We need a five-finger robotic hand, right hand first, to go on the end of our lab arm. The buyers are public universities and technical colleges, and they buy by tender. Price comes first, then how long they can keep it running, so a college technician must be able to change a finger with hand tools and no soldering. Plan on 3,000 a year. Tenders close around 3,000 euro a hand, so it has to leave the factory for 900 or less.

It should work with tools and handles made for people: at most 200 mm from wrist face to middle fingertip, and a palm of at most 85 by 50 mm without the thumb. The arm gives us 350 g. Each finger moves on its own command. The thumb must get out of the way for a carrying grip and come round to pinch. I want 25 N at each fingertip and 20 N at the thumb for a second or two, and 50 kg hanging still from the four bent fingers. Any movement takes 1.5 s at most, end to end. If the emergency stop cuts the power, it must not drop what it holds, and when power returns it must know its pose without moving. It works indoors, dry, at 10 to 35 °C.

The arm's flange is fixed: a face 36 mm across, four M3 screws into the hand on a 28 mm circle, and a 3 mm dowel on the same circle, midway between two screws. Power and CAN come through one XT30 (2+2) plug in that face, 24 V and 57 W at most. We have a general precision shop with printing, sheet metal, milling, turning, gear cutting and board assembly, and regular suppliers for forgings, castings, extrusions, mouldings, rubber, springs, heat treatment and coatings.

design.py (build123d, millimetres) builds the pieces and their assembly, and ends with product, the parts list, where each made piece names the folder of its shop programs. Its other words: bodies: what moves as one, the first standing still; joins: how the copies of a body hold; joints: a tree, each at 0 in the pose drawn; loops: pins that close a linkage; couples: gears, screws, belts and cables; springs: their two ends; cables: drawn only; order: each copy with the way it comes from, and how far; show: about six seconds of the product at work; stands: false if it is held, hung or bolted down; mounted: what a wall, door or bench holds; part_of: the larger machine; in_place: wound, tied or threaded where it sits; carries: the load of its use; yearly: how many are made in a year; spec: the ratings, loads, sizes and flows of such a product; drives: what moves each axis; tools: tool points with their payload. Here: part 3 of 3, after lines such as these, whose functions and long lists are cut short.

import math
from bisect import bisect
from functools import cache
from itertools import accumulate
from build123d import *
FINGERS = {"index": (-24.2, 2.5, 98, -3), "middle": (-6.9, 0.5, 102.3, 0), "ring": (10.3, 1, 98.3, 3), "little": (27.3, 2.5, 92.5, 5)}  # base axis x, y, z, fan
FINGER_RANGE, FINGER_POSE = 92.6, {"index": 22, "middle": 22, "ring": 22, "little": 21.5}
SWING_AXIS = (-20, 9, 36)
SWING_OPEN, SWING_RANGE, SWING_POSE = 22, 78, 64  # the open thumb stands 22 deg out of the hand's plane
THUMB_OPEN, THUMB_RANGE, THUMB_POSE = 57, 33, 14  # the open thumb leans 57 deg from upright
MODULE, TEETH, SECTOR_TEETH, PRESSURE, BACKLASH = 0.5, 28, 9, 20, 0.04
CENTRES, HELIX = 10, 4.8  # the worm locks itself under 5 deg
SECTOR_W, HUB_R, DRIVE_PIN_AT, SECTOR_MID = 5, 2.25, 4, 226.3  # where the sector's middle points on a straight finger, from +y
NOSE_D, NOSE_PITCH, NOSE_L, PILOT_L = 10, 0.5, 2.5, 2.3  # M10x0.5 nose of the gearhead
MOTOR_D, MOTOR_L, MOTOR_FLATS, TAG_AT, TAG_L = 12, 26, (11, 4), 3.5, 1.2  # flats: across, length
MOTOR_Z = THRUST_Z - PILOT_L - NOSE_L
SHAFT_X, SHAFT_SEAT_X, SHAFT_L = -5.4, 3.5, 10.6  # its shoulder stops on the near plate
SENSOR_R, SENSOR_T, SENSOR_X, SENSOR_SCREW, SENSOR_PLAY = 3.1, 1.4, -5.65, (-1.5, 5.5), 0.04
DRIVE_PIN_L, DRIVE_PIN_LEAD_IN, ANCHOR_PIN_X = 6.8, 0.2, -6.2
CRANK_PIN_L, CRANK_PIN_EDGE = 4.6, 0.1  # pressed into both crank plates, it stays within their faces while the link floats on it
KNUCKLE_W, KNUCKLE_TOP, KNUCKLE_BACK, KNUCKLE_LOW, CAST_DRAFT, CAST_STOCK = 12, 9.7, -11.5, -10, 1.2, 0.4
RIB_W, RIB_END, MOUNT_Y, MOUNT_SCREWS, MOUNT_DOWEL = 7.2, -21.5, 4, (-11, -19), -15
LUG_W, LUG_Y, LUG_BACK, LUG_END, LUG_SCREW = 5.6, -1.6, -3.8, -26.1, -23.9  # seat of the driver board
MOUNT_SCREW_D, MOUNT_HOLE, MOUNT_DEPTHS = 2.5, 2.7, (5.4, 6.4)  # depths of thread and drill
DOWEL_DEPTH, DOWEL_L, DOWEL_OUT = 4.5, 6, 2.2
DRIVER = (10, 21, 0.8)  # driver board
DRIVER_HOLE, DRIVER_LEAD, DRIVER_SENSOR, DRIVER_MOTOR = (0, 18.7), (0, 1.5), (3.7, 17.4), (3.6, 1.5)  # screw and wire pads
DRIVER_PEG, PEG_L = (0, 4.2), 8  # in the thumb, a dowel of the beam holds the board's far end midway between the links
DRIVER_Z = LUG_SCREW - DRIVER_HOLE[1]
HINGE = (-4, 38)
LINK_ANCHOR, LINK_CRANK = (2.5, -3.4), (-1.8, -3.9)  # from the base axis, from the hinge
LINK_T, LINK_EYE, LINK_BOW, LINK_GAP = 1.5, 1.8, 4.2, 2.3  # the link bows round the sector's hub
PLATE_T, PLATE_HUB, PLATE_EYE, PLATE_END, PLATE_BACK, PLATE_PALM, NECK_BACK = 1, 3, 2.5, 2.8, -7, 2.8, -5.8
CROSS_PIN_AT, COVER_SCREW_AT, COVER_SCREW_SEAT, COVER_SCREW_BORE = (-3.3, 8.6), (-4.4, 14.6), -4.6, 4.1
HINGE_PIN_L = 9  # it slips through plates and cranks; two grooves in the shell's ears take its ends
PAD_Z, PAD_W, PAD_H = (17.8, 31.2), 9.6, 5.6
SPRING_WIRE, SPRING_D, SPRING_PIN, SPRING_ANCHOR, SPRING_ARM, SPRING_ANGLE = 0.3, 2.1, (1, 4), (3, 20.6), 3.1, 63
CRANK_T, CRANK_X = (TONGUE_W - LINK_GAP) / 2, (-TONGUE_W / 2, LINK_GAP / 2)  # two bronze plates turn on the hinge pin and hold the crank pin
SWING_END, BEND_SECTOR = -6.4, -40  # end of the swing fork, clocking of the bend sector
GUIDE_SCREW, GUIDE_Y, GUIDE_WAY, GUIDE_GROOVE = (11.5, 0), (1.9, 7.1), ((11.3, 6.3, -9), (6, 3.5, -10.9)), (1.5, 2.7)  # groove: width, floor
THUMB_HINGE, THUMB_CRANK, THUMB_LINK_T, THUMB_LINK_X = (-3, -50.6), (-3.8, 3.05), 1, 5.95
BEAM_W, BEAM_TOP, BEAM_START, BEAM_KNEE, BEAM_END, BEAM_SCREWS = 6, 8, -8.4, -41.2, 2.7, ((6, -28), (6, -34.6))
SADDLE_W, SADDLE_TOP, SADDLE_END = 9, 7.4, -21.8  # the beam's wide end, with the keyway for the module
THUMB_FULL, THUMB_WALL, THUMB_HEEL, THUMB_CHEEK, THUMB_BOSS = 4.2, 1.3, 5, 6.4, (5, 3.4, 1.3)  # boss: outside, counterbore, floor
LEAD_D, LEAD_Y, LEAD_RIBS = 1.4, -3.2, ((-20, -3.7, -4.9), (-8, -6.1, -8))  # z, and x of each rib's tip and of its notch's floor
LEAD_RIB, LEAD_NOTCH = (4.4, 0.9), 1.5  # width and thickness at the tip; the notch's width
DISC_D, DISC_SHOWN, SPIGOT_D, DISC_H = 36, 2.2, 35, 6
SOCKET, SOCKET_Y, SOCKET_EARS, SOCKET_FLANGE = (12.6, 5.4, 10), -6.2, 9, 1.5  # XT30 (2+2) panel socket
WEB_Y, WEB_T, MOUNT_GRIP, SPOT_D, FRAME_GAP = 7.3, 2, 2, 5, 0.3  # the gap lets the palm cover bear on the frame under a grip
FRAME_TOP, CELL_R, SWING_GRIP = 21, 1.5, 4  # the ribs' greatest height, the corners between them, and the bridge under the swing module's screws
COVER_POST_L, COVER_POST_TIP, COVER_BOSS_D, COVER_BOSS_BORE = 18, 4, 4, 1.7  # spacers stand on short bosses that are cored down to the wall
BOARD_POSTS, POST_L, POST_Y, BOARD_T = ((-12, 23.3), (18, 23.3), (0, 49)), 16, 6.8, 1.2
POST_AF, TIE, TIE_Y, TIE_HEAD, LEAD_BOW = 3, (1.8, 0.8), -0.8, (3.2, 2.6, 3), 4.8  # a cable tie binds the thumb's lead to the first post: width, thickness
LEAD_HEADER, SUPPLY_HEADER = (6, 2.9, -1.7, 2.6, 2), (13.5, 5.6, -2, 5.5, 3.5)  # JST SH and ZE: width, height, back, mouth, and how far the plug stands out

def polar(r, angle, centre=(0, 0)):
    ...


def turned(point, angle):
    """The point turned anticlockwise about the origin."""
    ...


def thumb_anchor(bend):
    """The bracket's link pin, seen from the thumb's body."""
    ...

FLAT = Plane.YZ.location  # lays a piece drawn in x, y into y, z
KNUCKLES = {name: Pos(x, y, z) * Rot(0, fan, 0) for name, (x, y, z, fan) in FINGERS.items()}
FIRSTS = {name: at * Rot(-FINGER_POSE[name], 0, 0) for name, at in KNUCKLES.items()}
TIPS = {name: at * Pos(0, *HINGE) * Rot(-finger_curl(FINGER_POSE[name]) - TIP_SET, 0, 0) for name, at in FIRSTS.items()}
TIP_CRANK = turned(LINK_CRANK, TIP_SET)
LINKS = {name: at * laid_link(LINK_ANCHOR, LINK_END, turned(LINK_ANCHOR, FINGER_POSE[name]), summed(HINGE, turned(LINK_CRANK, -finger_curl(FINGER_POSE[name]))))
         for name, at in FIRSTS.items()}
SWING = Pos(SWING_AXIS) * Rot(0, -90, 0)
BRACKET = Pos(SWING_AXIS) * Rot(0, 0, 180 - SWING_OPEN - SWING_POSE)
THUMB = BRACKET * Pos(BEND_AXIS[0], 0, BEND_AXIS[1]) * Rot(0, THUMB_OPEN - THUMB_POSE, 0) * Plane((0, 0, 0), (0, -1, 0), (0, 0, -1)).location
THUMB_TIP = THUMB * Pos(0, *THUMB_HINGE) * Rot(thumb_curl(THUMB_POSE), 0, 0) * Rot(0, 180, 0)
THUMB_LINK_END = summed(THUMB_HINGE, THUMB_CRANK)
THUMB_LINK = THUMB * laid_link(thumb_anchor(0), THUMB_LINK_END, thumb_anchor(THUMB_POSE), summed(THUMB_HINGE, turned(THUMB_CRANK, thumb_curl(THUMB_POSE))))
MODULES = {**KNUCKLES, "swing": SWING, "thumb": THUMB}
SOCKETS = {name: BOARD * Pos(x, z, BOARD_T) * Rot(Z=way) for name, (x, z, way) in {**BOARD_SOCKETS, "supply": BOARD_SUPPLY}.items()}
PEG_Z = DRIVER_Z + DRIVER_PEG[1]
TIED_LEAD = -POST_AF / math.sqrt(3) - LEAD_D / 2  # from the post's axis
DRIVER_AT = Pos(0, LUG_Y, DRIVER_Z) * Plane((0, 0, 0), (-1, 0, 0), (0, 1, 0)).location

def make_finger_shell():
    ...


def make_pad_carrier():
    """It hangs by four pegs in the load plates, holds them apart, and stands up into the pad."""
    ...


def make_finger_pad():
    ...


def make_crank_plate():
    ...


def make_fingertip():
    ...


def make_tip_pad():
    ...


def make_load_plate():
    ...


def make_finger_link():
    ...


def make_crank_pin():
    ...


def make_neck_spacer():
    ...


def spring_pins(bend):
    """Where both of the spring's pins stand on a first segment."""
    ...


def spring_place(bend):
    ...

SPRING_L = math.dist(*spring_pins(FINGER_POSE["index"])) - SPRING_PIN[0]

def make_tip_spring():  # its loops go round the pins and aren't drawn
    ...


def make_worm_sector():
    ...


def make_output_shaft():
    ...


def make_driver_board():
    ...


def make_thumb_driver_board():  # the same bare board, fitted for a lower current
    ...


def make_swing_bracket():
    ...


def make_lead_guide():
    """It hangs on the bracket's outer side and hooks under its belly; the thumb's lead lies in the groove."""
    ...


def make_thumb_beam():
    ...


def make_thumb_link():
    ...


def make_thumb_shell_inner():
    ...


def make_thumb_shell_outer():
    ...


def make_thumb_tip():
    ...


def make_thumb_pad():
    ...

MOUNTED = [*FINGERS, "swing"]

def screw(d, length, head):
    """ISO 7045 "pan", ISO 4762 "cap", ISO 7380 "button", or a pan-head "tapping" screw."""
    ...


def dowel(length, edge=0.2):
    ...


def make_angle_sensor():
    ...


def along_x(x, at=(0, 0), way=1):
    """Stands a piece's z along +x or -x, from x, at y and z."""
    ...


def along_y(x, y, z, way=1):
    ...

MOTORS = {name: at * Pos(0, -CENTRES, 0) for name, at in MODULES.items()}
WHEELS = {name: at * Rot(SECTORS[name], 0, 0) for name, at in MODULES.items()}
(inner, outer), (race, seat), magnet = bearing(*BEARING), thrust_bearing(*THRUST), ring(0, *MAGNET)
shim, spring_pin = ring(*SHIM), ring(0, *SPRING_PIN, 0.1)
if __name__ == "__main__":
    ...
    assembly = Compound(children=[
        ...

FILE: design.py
        *[at * FLAT * make_worm_sector() for at in WHEELS.values()],  # Worm sector
        *[at * along_x(-DRIVE_PIN_L / 2, (DRIVE_PIN_AT, 0)) * dowel(DRIVE_PIN_L, 0.1) for at in WHEELS.values()],  # Drive pin
        *[at * along_x(SHAFT_X) * make_output_shaft() for at in WHEELS.values()],  # Output shaft
        *[at * along_x(SHAFT_X) * magnet for at in WHEELS.values()],  # Magnet
        *[at * along_x(SENSOR_X - SENSOR_T) * make_angle_sensor() for at in MODULES.values()],  # Angle sensor
        *[at * along_x(SENSOR_X - SENSOR_T, SENSOR_SCREW, -1) * screw(1.6, 3, "pan") for at in MODULES.values()],  # Sensor screw
        *[MODULES[name] * DRIVER_AT * make_driver_board() for name in MOUNTED],  # Driver board
        THUMB * DRIVER_AT * make_thumb_driver_board(),  # Thumb driver board-1
        *[at * along_y(0, LUG_Y + DRIVER[2], LUG_SCREW) * screw(1.6, 3, "pan") for at in MODULES.values()],  # Driver screw
        *[at * along_y(0, MOUNT_Y + DOWEL_OUT - DOWEL_L, MOUNT_DOWEL) * dowel(DOWEL_L) for at in MODULES.values()],  # Module dowel
        *[MODULES[name] * along_y(0, MOUNT_Y + MOUNT_GRIP, z) * screw(MOUNT_SCREW_D, 6, "button") for name in FINGERS for z in MOUNT_SCREWS],  # Module screw
        *[SWING * along_y(0, MOUNT_Y + SWING_GRIP, z) * screw(MOUNT_SCREW_D, 8, "button") for z in MOUNT_SCREWS],  # Swing screw
        *[at * along_x(x) * make_load_plate() for at in FIRSTS.values() for x in (-SECTOR_W / 2 - PLATE_T, SECTOR_W / 2)],  # Load plate
        *[at * FLAT * make_neck_spacer() for at in FIRSTS.values()],  # Neck spacer
        *[at * make_finger_shell() for at in FIRSTS.values()],  # Finger shell
        *[at * Pos(0, PLATE_PALM, PAD_Z[0]) * make_finger_pad() for at in FIRSTS.values()],  # Finger pad
        *[at * make_pad_carrier() for at in FIRSTS.values()],  # Pad carrier
        *[at * along_x(COVER_SCREW_SEAT, COVER_SCREW_AT, -1) * screw(2, 8, "tapping") for at in FIRSTS.values()],  # Finger screw
        *[at * along_x(-DRIVE_PIN_L / 2, CROSS_PIN_AT) * dowel(DRIVE_PIN_L, 0.1) for at in FIRSTS.values()],  # Cross pin
        *[at * along_x(-HINGE_PIN_L / 2, HINGE) * dowel(HINGE_PIN_L) for at in FIRSTS.values()],  # Hinge pin
        *[at * along_x(-LINK_T / 2) * make_finger_link() for at in LINKS.values()],  # Finger link
        *[at * along_x(ANCHOR_PIN_X, LINK_ANCHOR) * dowel(12) for at in MODULES.values()],  # Anchor pin
        *[at * along_x(-CRANK_PIN_L / 2, TIP_CRANK) * make_crank_pin() for at in TIPS.values()],  # Crank pin
        *[at * make_fingertip() for at in TIPS.values()],  # Fingertip
        *[at * along_x(x) * make_crank_plate() for at in TIPS.values() for x in CRANK_X],  # Crank plate
        *[at * make_tip_pad() for at in TIPS.values()],  # Tip pad
        *[at * along_x(-SPRING_PIN[1] / 2, pin) * spring_pin for name, at in FIRSTS.items() for pin in spring_pins(FINGER_POSE[name])],  # Spring pin
        *[at * spring_place(FINGER_POSE[name]) * make_tip_spring() for name, at in FIRSTS.items()],  # Tip spring
        BRACKET * make_swing_bracket(),  # Swing bracket-1
        BRACKET * make_lead_guide(),  # Lead guide-1
        BRACKET * along_y(GUIDE_SCREW[0], GUIDE_Y[1], GUIDE_SCREW[1]) * screw(1.6, 6, "pan"),  # Guide screw-1

        THUMB * make_thumb_beam(),  # Thumb beam-1
        THUMB * along_y(0, LUG_Y - 0.2, PEG_Z) * dowel(PEG_L),  # Board dowel-1
        *[THUMB * along_y(0, SADDLE_TOP, z) * screw(MOUNT_SCREW_D, 8, "button") for z in MOUNT_SCREWS],  # Beam screw
        THUMB * make_thumb_shell_inner(),  # Thumb shell inner-1
        THUMB * make_thumb_shell_outer(),  # Thumb shell outer-1
        *[THUMB * along_x(side * (BEAM_W / 2 + THUMB_BOSS[2]), at, side) * screw(1.6, 4, "pan") for side in (1, -1) for at in BEAM_SCREWS],  # Shell screw
        THUMB * along_x(-6, THUMB_HINGE) * dowel(12),  # Thumb hinge pin-1
        *[THUMB_LINK * along_x(x) * make_thumb_link() for x in (-THUMB_LINK_X - THUMB_LINK_T, THUMB_LINK_X)],  # Thumb link
        *[THUMB_LINK * along_x(-7, at) * dowel(14) for at in (thumb_anchor(0), THUMB_LINK_END)],  # Thumb link pin
        THUMB_TIP * make_thumb_tip(),  # Thumb tip-1
        THUMB_TIP * make_thumb_pad(),  # Thumb pad-1
    ])


# ---------------------------------------------------------------- product
def point(at, x, y, z):
    return [round(v, 3) for v in (at * Pos(x, y, z)).position]


def heading(at, x, y, z):
    return [round(v, 5) for v in ((at * Pos(x, y, z)).position - at.position).normalized()]


def copies(number, *pieces):
    return [f"{piece}-{number}" for piece in pieces]


def pair(number, piece):
    return [f"{piece}-{2 * number - 1}", f"{piece}-{2 * number}"]


def every(piece, count):
    return [f"{piece}-{k + 1}" for k in range(count)]


def motor(name):
    """The gearmotor of a module: its case and its shaft."""
    return copies(1, "Thumb gearmotor", "Thumb gearmotor shaft") if name == "thumb" else copies(NUMBER[name], "Gearmotor", "Gearmotor shaft")


def driver(name):
    return ["Thumb driver board-1"] if name == "thumb" else copies(NUMBER[name], "Driver board")


def put(what, at, way, travel):
    return {"put": what, "from": heading(at, *way), "travel": travel}


NUMBER = {name: k + 1 for k, name in enumerate(MODULES)}
DIGITS = {name: NUMBER[name] for name in FINGERS}
CARRIER = {name: "thumb body" if name == "thumb" else "palm" for name in MODULES}  # the body that carries each module
DRIVEN = {**{name: f"{name} base" for name in FINGERS}, "swing": "thumb swing", "thumb": "thumb bend"}
HEADERS, PLUGS = ([*every(f"Lead {part}", len(MODULES)), f"Supply {part}-1"] for part in ("header", "plug"))
OUTPUT = ("Worm sector", "Drive pin", "Output shaft", "Magnet")
HAND, X, Y, Z, NX, NY, NZ = Pos(), (1, 0, 0), (0, 1, 0), (0, 0, 1), (-1, 0, 0), (0, -1, 0), (0, 0, -1)


def drive_steps(name):
    """A module up to its driver board and dowel."""
    k, at = NUMBER[name], MODULES[name]
    worm = [{"put": copies(k, "Worm")}, put(copies(k, "Bearing inner", "Bearing outer"), at, NZ, 6), put(copies(k, "Shim"), at, NZ, 4)]
    return [{"put": copies(k, "Knuckle")}, put(copies(k, "End bush"), at, NX, 14), put(copies(k, "Bush"), at, NX, 6), put(copies(k, "Worm bush"), at, NZ, 36),
            {"group": f"{name} worm", "steps": worm}, put([f"@{name} worm"], at, NZ, 36),
            put(copies(k, "Thrust bearing race", "Thrust bearing seat"), at, NZ, 20), put(motor(name), at, NZ, 24),
            put(driver(name), at, Y, 10), put(copies(k, "Driver screw"), at, Y, 10), put(copies(k, "Module dowel"), at, Y, 7)]


def shaft_steps(name):
    k, at = NUMBER[name], MODULES[name]
    return [put(copies(k, piece), at, NX, travel) for piece, travel in (("Output shaft", 14), ("Magnet", 4), ("Angle sensor", 4), ("Sensor screw", 5))]


def finger_steps(name):
    k, at = NUMBER[name], FIRSTS[name]
    plates, pins = pair(k, "Load plate"), pair(k, "Spring pin")
    tip = [{"put": pair(k, "Crank plate")}, put(copies(k, "Fingertip"), TIPS[name], Z, 16), put(copies(k, "Tip pad"), TIPS[name], Y, 8),
           put(copies(k, "Finger link"), TIPS[name], NZ, 8), put(copies(k, "Crank pin"), at, X, 10), put(pins[1:], at, X, 10),
           put(copies(k, "Tip spring"), at, Y, 14), put(copies(k, "Pad carrier"), at, Y, 12), put(pins[:1], at, X, 8)]
    shell = {"put": copies(k, "Finger shell"), "path": [[5 * v for v in heading(at, *NZ)], [20 * v for v in heading(at, *NY)]]}
    finger = [{"put": plates[:1]}, put(copies(k, "Drive pin", "Cross pin"), at, X, 6), put(copies(k, "Neck spacer", "Worm sector"), at, X, 9),
              {"group": f"{name} fingertip", "steps": tip}, put([f"@{name} fingertip"], at, X, 14), put(plates[1:], at, X, 6),
              put(copies(k, "Hinge pin"), at, NX, 13), shell, put(copies(k, "Finger screw"), at, NX, 12), put(copies(k, "Finger pad"), at, Y, 6)]
    unit = [*drive_steps(name), {"group": f"{name} finger", "steps": finger}, put([f"@{name} finger"], KNUCKLES[name], Y, 20), *shaft_steps(name),
            put(copies(k, "Anchor pin"), at, NX, 14)]
    return [{"group": f"{name} unit", "steps": unit}, put([f"@{name} unit"], HAND, NY, 60), put(pair(k, "Module screw"), HAND, Y, 10)]


def swing_steps():
    outward = turned((1, 0), BEND_SECTOR)
    bracket = [{"put": ["Swing bracket-1"]}, put(["Worm sector-5"], BRACKET, NX, 12), put(["Drive pin-5"], BRACKET, NZ, 9),
               put(["Worm sector-6"], BRACKET, (outward[0], 0, outward[1]), 14), put(["Drive pin-6"], BRACKET, Y, 9)]
    unit = [*drive_steps("swing"), {"group": "bracket", "steps": bracket}, put(["@bracket"], HAND, Y, 20), *shaft_steps("swing"),
            put(["Anchor pin-5"], SWING, NX, 14), put(["Lead guide-1"], BRACKET, Y, 10), put(["Guide screw-1"], BRACKET, Y, 10)]
    return [{"group": "swing unit", "steps": unit}, {"put": ["@swing unit"], "path": [[0, -3, 0], [-55, 0, 0]]}, put(every("Swing screw", 2), HAND, Y, 12)]


def thumb_steps():
    tip = [{"put": ["Thumb tip-1"]}, put(["Thumb pad-1"], THUMB_TIP, Y, 10)]
    beam = [{"put": ["Thumb beam-1"]}, put(["Board dowel-1"], THUMB, NY, 7)]
    unit = [*drive_steps("thumb"), {"group": "thumb beam", "steps": beam}, put(["@thumb beam"], THUMB, Y, 14), put(every("Beam screw", 2), THUMB, Y, 10),
            {"group": "thumb tip", "steps": tip}, put(["@thumb tip"], THUMB_TIP, (0, -0.5, 1), 14), put(["Thumb hinge pin-1"], THUMB, X, 14)]
    return [{"group": "thumb unit", "steps": unit}, put(["@thumb unit"], THUMB, NY, 22), *shaft_steps("thumb"), put(["Anchor pin-6"], THUMB, NX, 14),
            put(every("Thumb link pin", 2), THUMB, X, 16), put(["Thumb link-1"], THUMB, NX, 4), put(["Thumb link-2"], THUMB, X, 4),
            put(["Thumb shell inner-1"], THUMB, X, 12), put(pair(1, "Shell screw"), THUMB, X, 8), put(["Thumb shell outer-1"], THUMB, NX, 12),
            put(pair(2, "Shell screw"), THUMB, NX, 8)]


def cable(d, colour, *stations):
    return {"d": d, "finish": f"{colour} rubber", "through": [[owner, point(at, *spot), heading(at, *way)] for owner, at, spot, way in stations]}


def module_wires(name):
    """The sensor's flat lead and the two motor wires, all soldered to the driver board."""
    on = lambda spot, way: (CARRIER[name], MODULES[name], spot, way)
    top, low = LUG_Y + DRIVER[2], DRIVER_Z
    sensor = cable(0.3, "orange", on((SENSOR_X - 0.6, 0, -SENSOR_R), NZ), on((SENSOR_X - 0.6, 0, KNUCKLE_LOW - 0.5), NZ),
                   on((-DRIVER_SENSOR[0], top + 0.2, low + DRIVER_SENSOR[1]), (0, -0.2, -1)))
    motor = [cable(0.6, colour, on((side * DRIVER_MOTOR[0], LUG_Y, low + DRIVER_MOTOR[1]), NY), on((side * 4.3, -6, MOTOR_Z - MOTOR_L - 0.4), (0, -1, -0.4)),
                   on((side * TAG_AT, 0.7 - CENTRES, MOTOR_Z - MOTOR_L - 0.7), (-side * 0.5, -1, 0)))
             for side, colour in ((1, "red"), (-1, "black"))]
    return [sensor, *motor]


def plug_end(name, size):
    """Where a lead enters its plug."""
    _, height, _, mouth, out = size
    return ("palm", SOCKETS[name], (0, -mouth - out, height / 2), Y)


def bow(start, way, toward, radius, angles):
    """Places and headings on an arc in the palm that leaves start along way."""
    way, toward = Vector(way), Vector(toward).normalized()
    return [("palm", HAND, tuple(start + way * (radius * sin) + toward * (radius * (1 - cos))), tuple(way * cos + toward * sin))
            for angle in angles for cos, sin in [polar(1, angle)]]


def thumb_way():
    """From under the thumb's driver board through both ribs and over the bend axis to the guide, which aims it past the swing axis at the cable tie;
    from there in two bows to its plug."""
    (grip_z, _, grip_floor), (fork_z, _, fork_floor) = LEAD_RIBS
    inside = [((-DRIVER_LEAD[0], LUG_Y - LEAD_D / 2 - 0.1, DRIVER_Z + DRIVER_LEAD[1]), (-0.8, -0.1, 1)), ((-3.9, LEAD_Y, -31), (-0.1, 0, 1)),
              ((grip_floor + LEAD_D / 2 - 0.1, LEAD_Y, grip_z), (-0.1, 0, 1)), ((fork_floor + LEAD_NOTCH / 2 + 0.15, LEAD_Y, fork_z), (-0.2, 0.15, 1)),
              ((SENSOR_X - SENSOR_T - LEAD_D / 2 - 0.3, 0, 0), (0, 0.55, 1))]
    along_guide, (x, z) = [b - a for a, b in zip(*GUIDE_WAY)], BOARD_POSTS[0]
    tied, end = Vector(x + TIED_LEAD, TIE_Y, z), Vector(point(SOCKETS["thumb"], *plug_end("thumb", LEAD_HEADER)[2]))
    turn = Vector(end.X, TIE_Y - LEAD_BOW, z)
    return [*(("thumb body", THUMB, *station) for station in inside), *(("thumb bracket", BRACKET, spot, along_guide) for spot in GUIDE_WAY),
            ("palm", HAND, (tied.X, TIE_Y + TIE[0], z), NY), *bow(tied, NY, NX, LEAD_BOW, range(0, 91, 30)),
            *bow(turn, NX, end - turn, (end - turn).length / 2, range(0, 180, 30))]


def module_lead(name):
    """Four cores from the driver board to its plug, in a bow that gives the plug its travel."""
    pad = (-DRIVER_LEAD[0], LUG_Y + DRIVER[2] + LEAD_D / 2, DRIVER_Z + DRIVER_LEAD[1])
    start = thumb_way() if name == "thumb" else [("palm", MODULES[name], pad, NZ)]
    return cable(LEAD_D, "black", *start, *(("palm", HAND, *station) for station in LEAD_WAYS.get(name, ())), plug_end(name, LEAD_HEADER))


LEAD_WAYS = {"index": [((-19, -4.6, 51.2), (0.45, -1, -0.05))], "middle": [((-7, -5.6, 52.6), (0, -1, -0.5))], "ring": [((7.7, -5.4, 51.4), (0, -1, -0.05))],
             "little": [((27, -2.4, 43.4), (0.45, -1, -0.55)), ((28, -7.2, 40.6), (-0.1, -1, -0.4))],
             "swing": [((28.6, 2.6, 34.2), (0.1, -1, -0.25)), ((28.2, -6.6, 31.6), (-0.1, -1, -0.2))]}
COVER, TIP_COLOUR, DARK, ANODISED, PALE, STEEL = "#5f5573 plastic", "#7d7494 plastic", "#38343f paint", "#38343f anodised aluminium", "#c9c3d6 rubber", "stainless steel"
MOTOR_NAME = "coreless DC gear motor 12 x 26, 12 V, 4.2 ohm, 55 uH, 33000 rpm, {}:1, with a threaded nose and pilot"
made = lambda piece, material, finish, **more: {piece: {"folder": piece.lower().replace(" ", "_"), "material": material, "finish": finish, **more}}
tapped = lambda d, pitch, start, end, male=False: {"male": male, "d": d, "pitch": pitch, "from": list(start), "to": list(end)}
hardened = lambda length, **more: {"bought": f"hardened dowel pin ISO 8734 2x{length}", "material": "bearing steel", "finish": "steel", **more}
# The motor gives 3.45 mN m an ampere and is rated 0.37 A; hot, 12 V could still drive 1.8 A through winding and bridge.
# Efficiency: gearhead 0.7 (80:1) or 0.66 (150:1), worm stage 0.4. The peak torques take 1.08 A and 0.67 A; the speeds are those at the rated torque.
# The tip forces are peaks of a second or two; then the bridge shorts the winding and the worm holds the grip. A thermistor watches each motor.
# In a pinch the controller keeps the sum of the fingers' forces to the thumb's 20 N, since the locked thumb can't give way.
# On a handle each finger closes until its current rises, so that all four share the hook load.
RATINGS = {**{name: (0.75, 2.3, 75) for name in FINGERS}, "swing": (0.75, 2.3, 78), "thumb": (1.4, 2.5, 38)}  # rated and peak N m, deg/s
FINGER_FORCE, THUMB_FORCE, HOOK_LOAD = 25, 20, 490  # N at a tip, and hanging from the four locked fingers
HOOK_TORQUE = round(HOOK_LOAD / len(FINGERS) * sum(PAD_Z) / 2000, 1)  # N m on each finger, bent square, with the handle on its pad

product = {
    "name": "Five-finger linkage hand, right",
    "yearly": 3000,
    "pieces": {
        **made("Wrist disc", "aluminium 6061-T6", ANODISED),
        **made("Frame", "aluminium A380", "aluminium"),
        **made("Back cover", "PC-ABS", COVER),
        **made("Palm cover", "PC-ABS", COVER),
        **made("Light window", "PC", "#a898c4 plastic"),
        **made("Palm pad", "rubber NBR", PALE),
        **made("Main board", "FR4", "green plastic"),
        **made("Driver board", "FR4", "green plastic"),
        **made("Thumb driver board", "FR4", "green plastic"),
        **made("Knuckle", "aluminium A380", DARK),
        **made("Worm", "case-hardening steel 16MnCr5", "steel"),
        **made("Worm sector", "case-hardening steel 16MnCr5", "blackened steel"),
        **made("Bush", "phosphor bronze", "bronze"),
        **made("End bush", "phosphor bronze", "bronze"),
        **made("Worm bush", "phosphor bronze", "bronze"),
        **made("Output shaft", "stainless steel 303", STEEL),
        **made("Load plate", "stainless spring steel 301", "blackened steel"),
        **made("Finger link", "stainless spring steel 301", STEEL),
        **made("Crank plate", "phosphor bronze", "#38343f bronze"),
        **made("Tip spring", "spring steel", "steel"),
        **made("Pad carrier", "PA6-GF30", "#38343f plastic"),
        **made("Crank pin", "hardened shaft steel", "steel"),
        **made("Neck spacer", "PA6-GF30", "#38343f plastic"),
        **made("Finger shell", "PA6-GF30", COVER),
        **made("Finger pad", "rubber NBR", PALE),
        **made("Fingertip", "PA6-GF30", TIP_COLOUR),
        **made("Tip pad", "rubber NBR", "#7d7494 rubber"),
        **made("Swing bracket", "alloy steel 42CrMo4", "blackened steel"),
        **made("Lead guide", "PA6-GF30", "#38343f plastic"),
        **made("Thumb beam", "aluminium 7075-T6", "aluminium"),
        **made("Thumb link", "stainless spring steel 301", STEEL),
        **made("Thumb shell inner", "PA6-GF30", COVER),
        **made("Thumb shell outer", "PA6-GF30", COVER),
        **made("Thumb tip", "PA6-GF30", TIP_COLOUR),
        **made("Thumb pad", "rubber NBR", "#7d7494 rubber"),
        **{piece: {"bought": MOTOR_NAME.format(ratio), "material": "steel", "finish": "steel", "grams": 14,
                   "threads": [tapped(NOSE_D, NOSE_PITCH, (0, 0, 0), (0, 0, NOSE_L), True)]}
           for piece, ratio in (("Gearmotor", 80), ("Thumb gearmotor", 150))},
        **{piece: {"bought": MOTOR_NAME.format(ratio), "material": "steel", "finish": "steel", "grams": 0.7}
           for piece, ratio in (("Gearmotor shaft", 80), ("Thumb gearmotor shaft", 150))},
        **{f"Bearing {part}": {"bought": "ball bearing MR95 5x9x2.5", "material": "bearing steel", "finish": "steel", "grams": grams}
           for part, grams in (("inner", 0.2), ("outer", 0.35))},
        **{f"Thrust bearing {part}": {"bought": "thrust ball bearing F4-9M 4x9x4", "material": "bearing steel", "finish": "steel", "grams": grams}
           for part, grams in (("race", 0.4), ("seat", 0.75))},
        "Shim": {"bought": "shim washer DIN 988 4x8x0.2", "material": "spring steel", "finish": "steel"},
        "Magnet": {"bought": "diametral NdFeB magnet 2x1.5", "material": "NdFeB", "finish": "nickel", "grams": 0.04},
        "Angle sensor": {"bought": "absolute magnetic angle sensor 3.3 V, potted, on a flat lead", "material": "epoxy", "finish": "black plastic",
                         "grams": 0.2},
        # An XT30 (2+2) insert with a mounting flange round it, drawn as one piece
        "Wrist socket": {"bought": "panel socket XT30 (2+2), 15 A and two bus contacts", "material": "PA6", "finish": "black plastic", "grams": 2},
        **{piece: {"bought": name, "material": "PA6", "finish": "white plastic", "grams": grams} for piece, name, grams in (
            ("Lead header", "JST SH 4-way side-entry header SM04B-SRSS-TB, 1 A", 0.1), ("Lead plug", "JST SH 4-way crimp plug SHR-04V-S, 1 A", 0.05),
            ("Supply header", "JST ZE 6-way side-entry header SM06B-ZESS-TB, two 2 A contacts a pole", 0.45),
            ("Supply plug", "JST ZE 6-way crimp plug ZER-06V-S, two 2 A contacts a pole", 0.25))},
        "Board post": {"bought": f"aluminium hexagon spacer M2x{POST_L}, male and female", "material": "aluminium", "finish": "aluminium", "grams": 0.33,
                       "threads": [tapped(2, 0.4, (0, 0, 0), (0, 0, -3), True), tapped(2, 0.4, (0, 0, POST_L), (0, 0, POST_L - 5.5))]},
        "Cover post": {"bought": f"hexagon spacer M2x{COVER_POST_L}, female and self-tapping male", "material": "brass", "finish": "brass", "grams": 1.1,
                       "threads": [tapped(2, -0.8, (0, 0, 0), (0, 0, -COVER_POST_TIP), True), tapped(2, 0.4, (0, 0, COVER_POST_L), (0, 0, COVER_POST_L - 5.5))]},
        **{piece: {"bought": "ISO7045 M2x4"} for piece in ("Board screw", "Socket screw", "Palm screw")},
        "Module screw": {"bought": "ISO7380 M2.5x6"},
        "Foot screw": {"bought": "ISO4762 M2.5x6"},
        **{piece: {"bought": "ISO7045 M1.6x3"} for piece in ("Sensor screw", "Driver screw")},
        "Shell screw": {"bought": "ISO7045 M1.6x4"},
        "Guide screw": {"bought": "ISO7045 M1.6x6"},
        **{piece: {"bought": "ISO7380 M2.5x8"} for piece in ("Beam screw", "Swing screw")},
        "Cable tie": {"bought": f"miniature cable tie {TIE[0]} x 71, cut off", "material": "PA6", "finish": "black plastic", "grams": 0.06},
        "Cover screw": {"bought": "ISO7045 M2x8"},
        "Finger screw": {"bought": "TAPPING 2x8"},
        "Spring pin": {"bought": "ISO2338 1x4"},
        **{piece: {"bought": f"ISO2338 2x{DOWEL_L}"} for piece in ("Foot dowel", "Module dowel")},
        "Board dowel": {"bought": f"ISO2338 2x{PEG_L}"},
        **{piece: {"bought": f"needle roller 2x{DRIVE_PIN_L}", "material": "bearing steel", "finish": "steel"} for piece in ("Drive pin", "Cross pin")},
        **{piece: hardened(length) for piece, length in (("Hinge pin", HINGE_PIN_L), ("Thumb hinge pin", 12), ("Thumb link pin", 14))},
        "Anchor pin": hardened(12, finish="blackened steel"),
    },
    "bodies": {
        "palm": ["Wrist disc-1", "Frame-1"],
        **{f"{name} worm": [*copies(k, "Worm", "Bearing inner", "Thrust bearing race", "Shim"), motor(name)[1]] for name, k in NUMBER.items()},
        **{f"{name} first": [*copies(k, *OUTPUT, "Neck spacer", "Finger shell", "Finger pad", "Cross pin", "Hinge pin", "Pad carrier", "Finger screw",
                                     "Tip spring"), *pair(k, "Load plate"), pair(k, "Spring pin")[0]] for name, k in DIGITS.items()},
        **{f"{name} tip": [*copies(k, "Fingertip", "Tip pad", "Crank pin"), *pair(k, "Crank plate"), pair(k, "Spring pin")[1]] for name, k in DIGITS.items()},
        **{f"{name} link": copies(k, "Finger link") for name, k in DIGITS.items()},
        "thumb bracket": ["Swing bracket-1", "Lead guide-1", "Guide screw-1", *copies(5, *OUTPUT), *copies(6, *OUTPUT)],
        "thumb body": [*copies(6, "Knuckle", "Worm bush", "Thrust bearing seat", "Bearing outer", "Angle sensor", "Sensor screw", "Driver screw",
                               "Module dowel", "Bush", "End bush", "Anchor pin"),
                       *copies(1, "Thumb gearmotor", "Thumb driver board", "Thumb beam", "Board dowel", "Thumb shell inner", "Thumb shell outer",
                               "Thumb hinge pin"), *every("Beam screw", 2), *every("Shell screw", 4)],
        "thumb links": [*every("Thumb link", 2), *every("Thumb link pin", 2)],
        "thumb tip": ["Thumb tip-1", "Thumb pad-1"],
    },
    # Threads in metal get medium thread locker, and the module screws 0.6 N m.
    # The four screws through the palm cover go in dry, with a nylon patch, and the cover is kept free of that liquid.
    "joins": [
        *[[*copies(k, a, b), how] for k in NUMBER.values()
          for a, b, how in (("Bearing inner", "Worm", "glue"), ("Drive pin", "Worm sector", "glue"), ("Magnet", "Output shaft", "glue"),
                            ("Output shaft", "Worm sector", "glue"),
                            *((piece, "Knuckle", "press") for piece in ("Bush", "End bush", "Worm bush", "Module dowel", "Anchor pin")))],
        *[[pin, plate, "press"] for k in DIGITS.values() for plate in pair(k, "Load plate") for pin in copies(k, "Drive pin", "Cross pin")],
        *[[f"Output shaft-{k}", pair(k, "Load plate")[0], "press"] for k in DIGITS.values()],
        *[[*copies(k, a, b), how] for k in DIGITS.values()
          for a, b, how in (("Finger pad", "Pad carrier", "glue"), ("Tip pad", "Fingertip", "glue"))],
        *[[piece, plate, how] for k in DIGITS.values() for plate in pair(k, "Crank plate")
          for piece, how in ((f"Fingertip-{k}", "overmould"), (f"Crank pin-{k}", "press"), (pair(k, "Spring pin")[1], "glue"))],
        *[[pair(k, "Spring pin")[0], f"Pad carrier-{k}", "glue"] for k in DIGITS.values()],  # with the pad's adhesive
        *[[f"{piece}-{k}", "Swing bracket-1", how] for k in (5, 6) for piece, how in (("Output shaft", "press"), ("Drive pin", "glue"))],
        *[[pin, link, "press"] for pin in every("Thumb link pin", 2) for link in every("Thumb link", 2)],
        ["Thumb hinge pin-1", "Thumb beam-1", "press"], ["Thumb pad-1", "Thumb tip-1", "glue"], ["Foot dowel-1", "Frame-1", "press"],
        ["Board dowel-1", "Thumb beam-1", "press"], ["Cable tie-1", "Board post-1", "tie"],
        ["Light window-1", "Back cover-1", "glue"], ["Palm pad-1", "Palm cover-1", "glue"],
        *[join for socket, piece in zip(HEADERS, PLUGS) for join in ([socket, "Main board-1", "solder"], [piece, socket, "press"])],
    ],
    "joints": [
        *[joint for name, bend in FINGER_POSE.items() for axis in [heading(KNUCKLES[name], *NX)] for joint in (
            {"name": f"{name} base", "type": "hinge", "on": "palm", "moves": f"{name} first", "at": point(KNUCKLES[name], 0, 0, 0), "axis": axis,
             "range": [-bend, FINGER_RANGE - bend]},
            {"name": f"{name} tip", "type": "hinge", "on": f"{name} first", "moves": f"{name} tip", "at": point(TIPS[name], 0, 0, 0), "axis": axis},
            {"name": f"{name} link", "type": "hinge", "on": "palm", "moves": f"{name} link", "at": point(KNUCKLES[name], 0, *LINK_ANCHOR), "axis": axis})],
        {"name": "thumb swing", "type": "hinge", "on": "palm", "moves": "thumb bracket", "at": list(SWING_AXIS), "axis": list(NZ),
         "range": [-SWING_POSE, SWING_RANGE - SWING_POSE]},
        {"name": "thumb bend", "type": "hinge", "on": "thumb bracket", "moves": "thumb body", "at": point(THUMB, 0, 0, 0), "axis": heading(THUMB, *X),
         "range": [-THUMB_POSE, THUMB_RANGE - THUMB_POSE]},
        {"name": "thumb tip", "type": "hinge", "on": "thumb body", "moves": "thumb tip", "at": point(THUMB_TIP, 0, 0, 0), "axis": heading(THUMB, *X)},
        {"name": "thumb links", "type": "hinge", "on": "thumb bracket", "moves": "thumb links", "at": point(THUMB_LINK, 0, *thumb_anchor(0)),
         "axis": heading(THUMB, *X)},
        *[{"name": f"{name} worm", "type": "hinge", "on": CARRIER[name], "moves": f"{name} worm", "at": point(at, 0, 0, 0), "axis": heading(at, *NZ)}
          for name, at in MOTORS.items()],
    ],
    "loops": [
        *[{"between": [f"{name} link", f"{name} tip"], "at": point(TIPS[name], 0, *TIP_CRANK), "axis": heading(TIPS[name], *X)} for name in FINGERS],
        {"between": ["thumb links", "thumb tip"], "at": point(THUMB_LINK, 0, *THUMB_LINK_END), "axis": heading(THUMB, *X)},
    ],
    "couples": [{"follows": f"{name} worm", "drive": DRIVEN[name], "ratio": TEETH, "between": copies(k, "Worm", "Worm sector")} for name, k in NUMBER.items()],
    "springs": [{"copy": f"Tip spring-{k}", "from": [f"{name} first", point(at, 0, 0, 0)], "to": [f"{name} tip", point(at, 0, 0, SPRING_L)]}
                for name, k in DIGITS.items() for at in [FIRSTS[name] * spring_place(FINGER_POSE[name])]],
    "drives": [{"joint": DRIVEN[name], "by": motor(name), "rated": rated, "peak": peak, "speed": speed} for name, (rated, peak, speed) in RATINGS.items()],
    "tools": [*[{"on": f"Fingertip-{k}", "at": point(TIPS[name], 0, 2, 31), "payload_kg": FINGER_FORCE / 10} for name, k in DIGITS.items()],
              {"on": "Thumb tip-1", "at": point(THUMB_TIP, 0, 6.5, 26), "payload_kg": THUMB_FORCE / 10}],
    # Rails: 24 to 48 V, 2.4 A at most, from the arm through the wrist socket and the supply lead to the main board's 3 A fuse, suppressor and damper;
    # 12 V from the main board's 5 A step-down converter through a 1 A fuse to each of the six drivers; the controller shares out 3.5 A at most;
    # 3.3 V, 0.1 A from its second converter to controller, CAN and light; 3.3 V, 20 mA from each driver board's regulator to its controller and sensor.
    # Each gearmotor (1.08 A in a full grip, the thumb's 0.67 A) hangs on the bridge of its own driver board by a red and a black wire.
    # The bridge chops: a full grip takes 0.5 A of the 12 V. Each angle sensor reaches that board's controller by a flat lead.
    # A four-core lead (12 V, ground, two serial lines) runs from each driver board to its plug on the main board.
    # The thumb's lead is of fine strands and runs on the side away from the grasp. The shell's ribs, the guide and the cable tie hold it on each of the
    # three bodies, so that it flexes only in two free spans, one across each joint's axis, and neither its solder joints nor its plug feel that.
    # A bead of silicone keeps it in the guide's groove; it isn't drawn
    # CAN shares the supply lead. The arm's stop circuit cuts the supply; the grip should then stay until it is back or a key opens it.
    # The worms only just lock, so each motor still needs a power-off brake, which isn't in this model.
    "cables": [
        cable(2.4, "black", ("palm", HAND, (1.2, SOCKET_Y, DISC_H + 4.3), (0.6, -0.6, 1)), plug_end("supply", SUPPLY_HEADER)),
        *[module_lead(name) for name in MODULES],
        *[lead for name in MODULES for lead in module_wires(name)],
    ],
    "order": [
        {"put": ["Wrist disc-1"]}, put(["Wrist socket-1"], HAND, Z, 10), put(every("Socket screw", 2), HAND, Z, 8),
        {"group": "frame", "steps": [{"put": ["Frame-1"]}, put(["Foot dowel-1"], HAND, NZ, 7)]}, put(["@frame"], HAND, Z, 10),
        put(every("Foot screw", 4), HAND, NZ, 10),
        *swing_steps(), *[step for name in FINGERS for step in finger_steps(name)],
        put(["Palm cover-1"], HAND, Y, 42), put(["Palm screw-1"], HAND, Y, 14), put(["Palm pad-1"], HAND, Y, 4), *thumb_steps(),
        put(every("Board post", 3), HAND, NY, 22), {"put": ["Cable tie-1"], "in_place": "tied"},
        {"group": "main board", "steps": [{"put": ["Main board-1"]}, put(HEADERS, HAND, NY, 5)]},
        put(["@main board"], HAND, NY, 20), put(every("Board screw", 3), HAND, NY, 8),
        *[{"put": [piece], "path": [[travel * v for v in heading(at, *NY)], [0, -15, 0]]}
          for piece, at, travel in zip(PLUGS, SOCKETS.values(), (*[3.5] * len(MODULES), 7))],
        {"group": "back cover", "steps": [{"put": ["Back cover-1"]}, put(["Light window-1"], HAND, Y, 30), put(every("Cover post", 3), HAND, Y, 20)]},
        put(["@back cover"], HAND, NY, 35),
        put(every("Cover screw", 3), HAND, Y, 20),
    ],
    "show": [
        {"move": {**{DRIVEN[name]: -bend for name, bend in FINGER_POSE.items()}, "thumb swing": -SWING_POSE, "thumb bend": -THUMB_POSE}, "seconds": 1},
        {"move": {**{DRIVEN[name]: FINGER_RANGE - bend for name, bend in FINGER_POSE.items()}, "thumb bend": THUMB_RANGE - THUMB_POSE}, "seconds": 1.3},
        {"move": {**{DRIVEN[name]: 25 - bend for name, bend in FINGER_POSE.items()}, "thumb bend": 0}, "seconds": 1},
        {"move": {"thumb swing": -1}, "seconds": 0.9},
        {"move": {"index base": 31, "thumb bend": 8}, "seconds": 0.8},
        {"light": True, "seconds": 0.4},
        {"move": {**{DRIVEN[name]: 0 for name in FINGERS}, "thumb swing": 0, "thumb bend": 0}, "seconds": 0.8},
    ],
    # The hook load's pull; its moment on the fingers, when they are bent square, stands under the loads.
    "carries": [{"on": every("Load plate", 8), "newtons": HOOK_LOAD, "way": list(Z)}],
    "stands": False, "mounted": ["Wrist disc-1"], "part_of": "robot arm",
    "spec": {"grams": 350, "volts": 24, "watts": 57, "mates": [["Wrist disc-1", "PCD 28"]],
             "loads": [*[{"on": f"Tip pad-{k}", "newtons": FINGER_FORCE, "way": heading(TIPS[name], *NY), "at": point(TIPS[name], 0, 2, 31)}
                         for name, k in DIGITS.items()],
                       {"on": "Thumb pad-1", "newtons": THUMB_FORCE, "way": heading(THUMB_TIP, *NY), "at": point(THUMB_TIP, 0, 6.5, 26)},
                       *[{"joint": DRIVEN[name], "newton_metres": HOOK_TORQUE} for name in FINGERS]]},
}
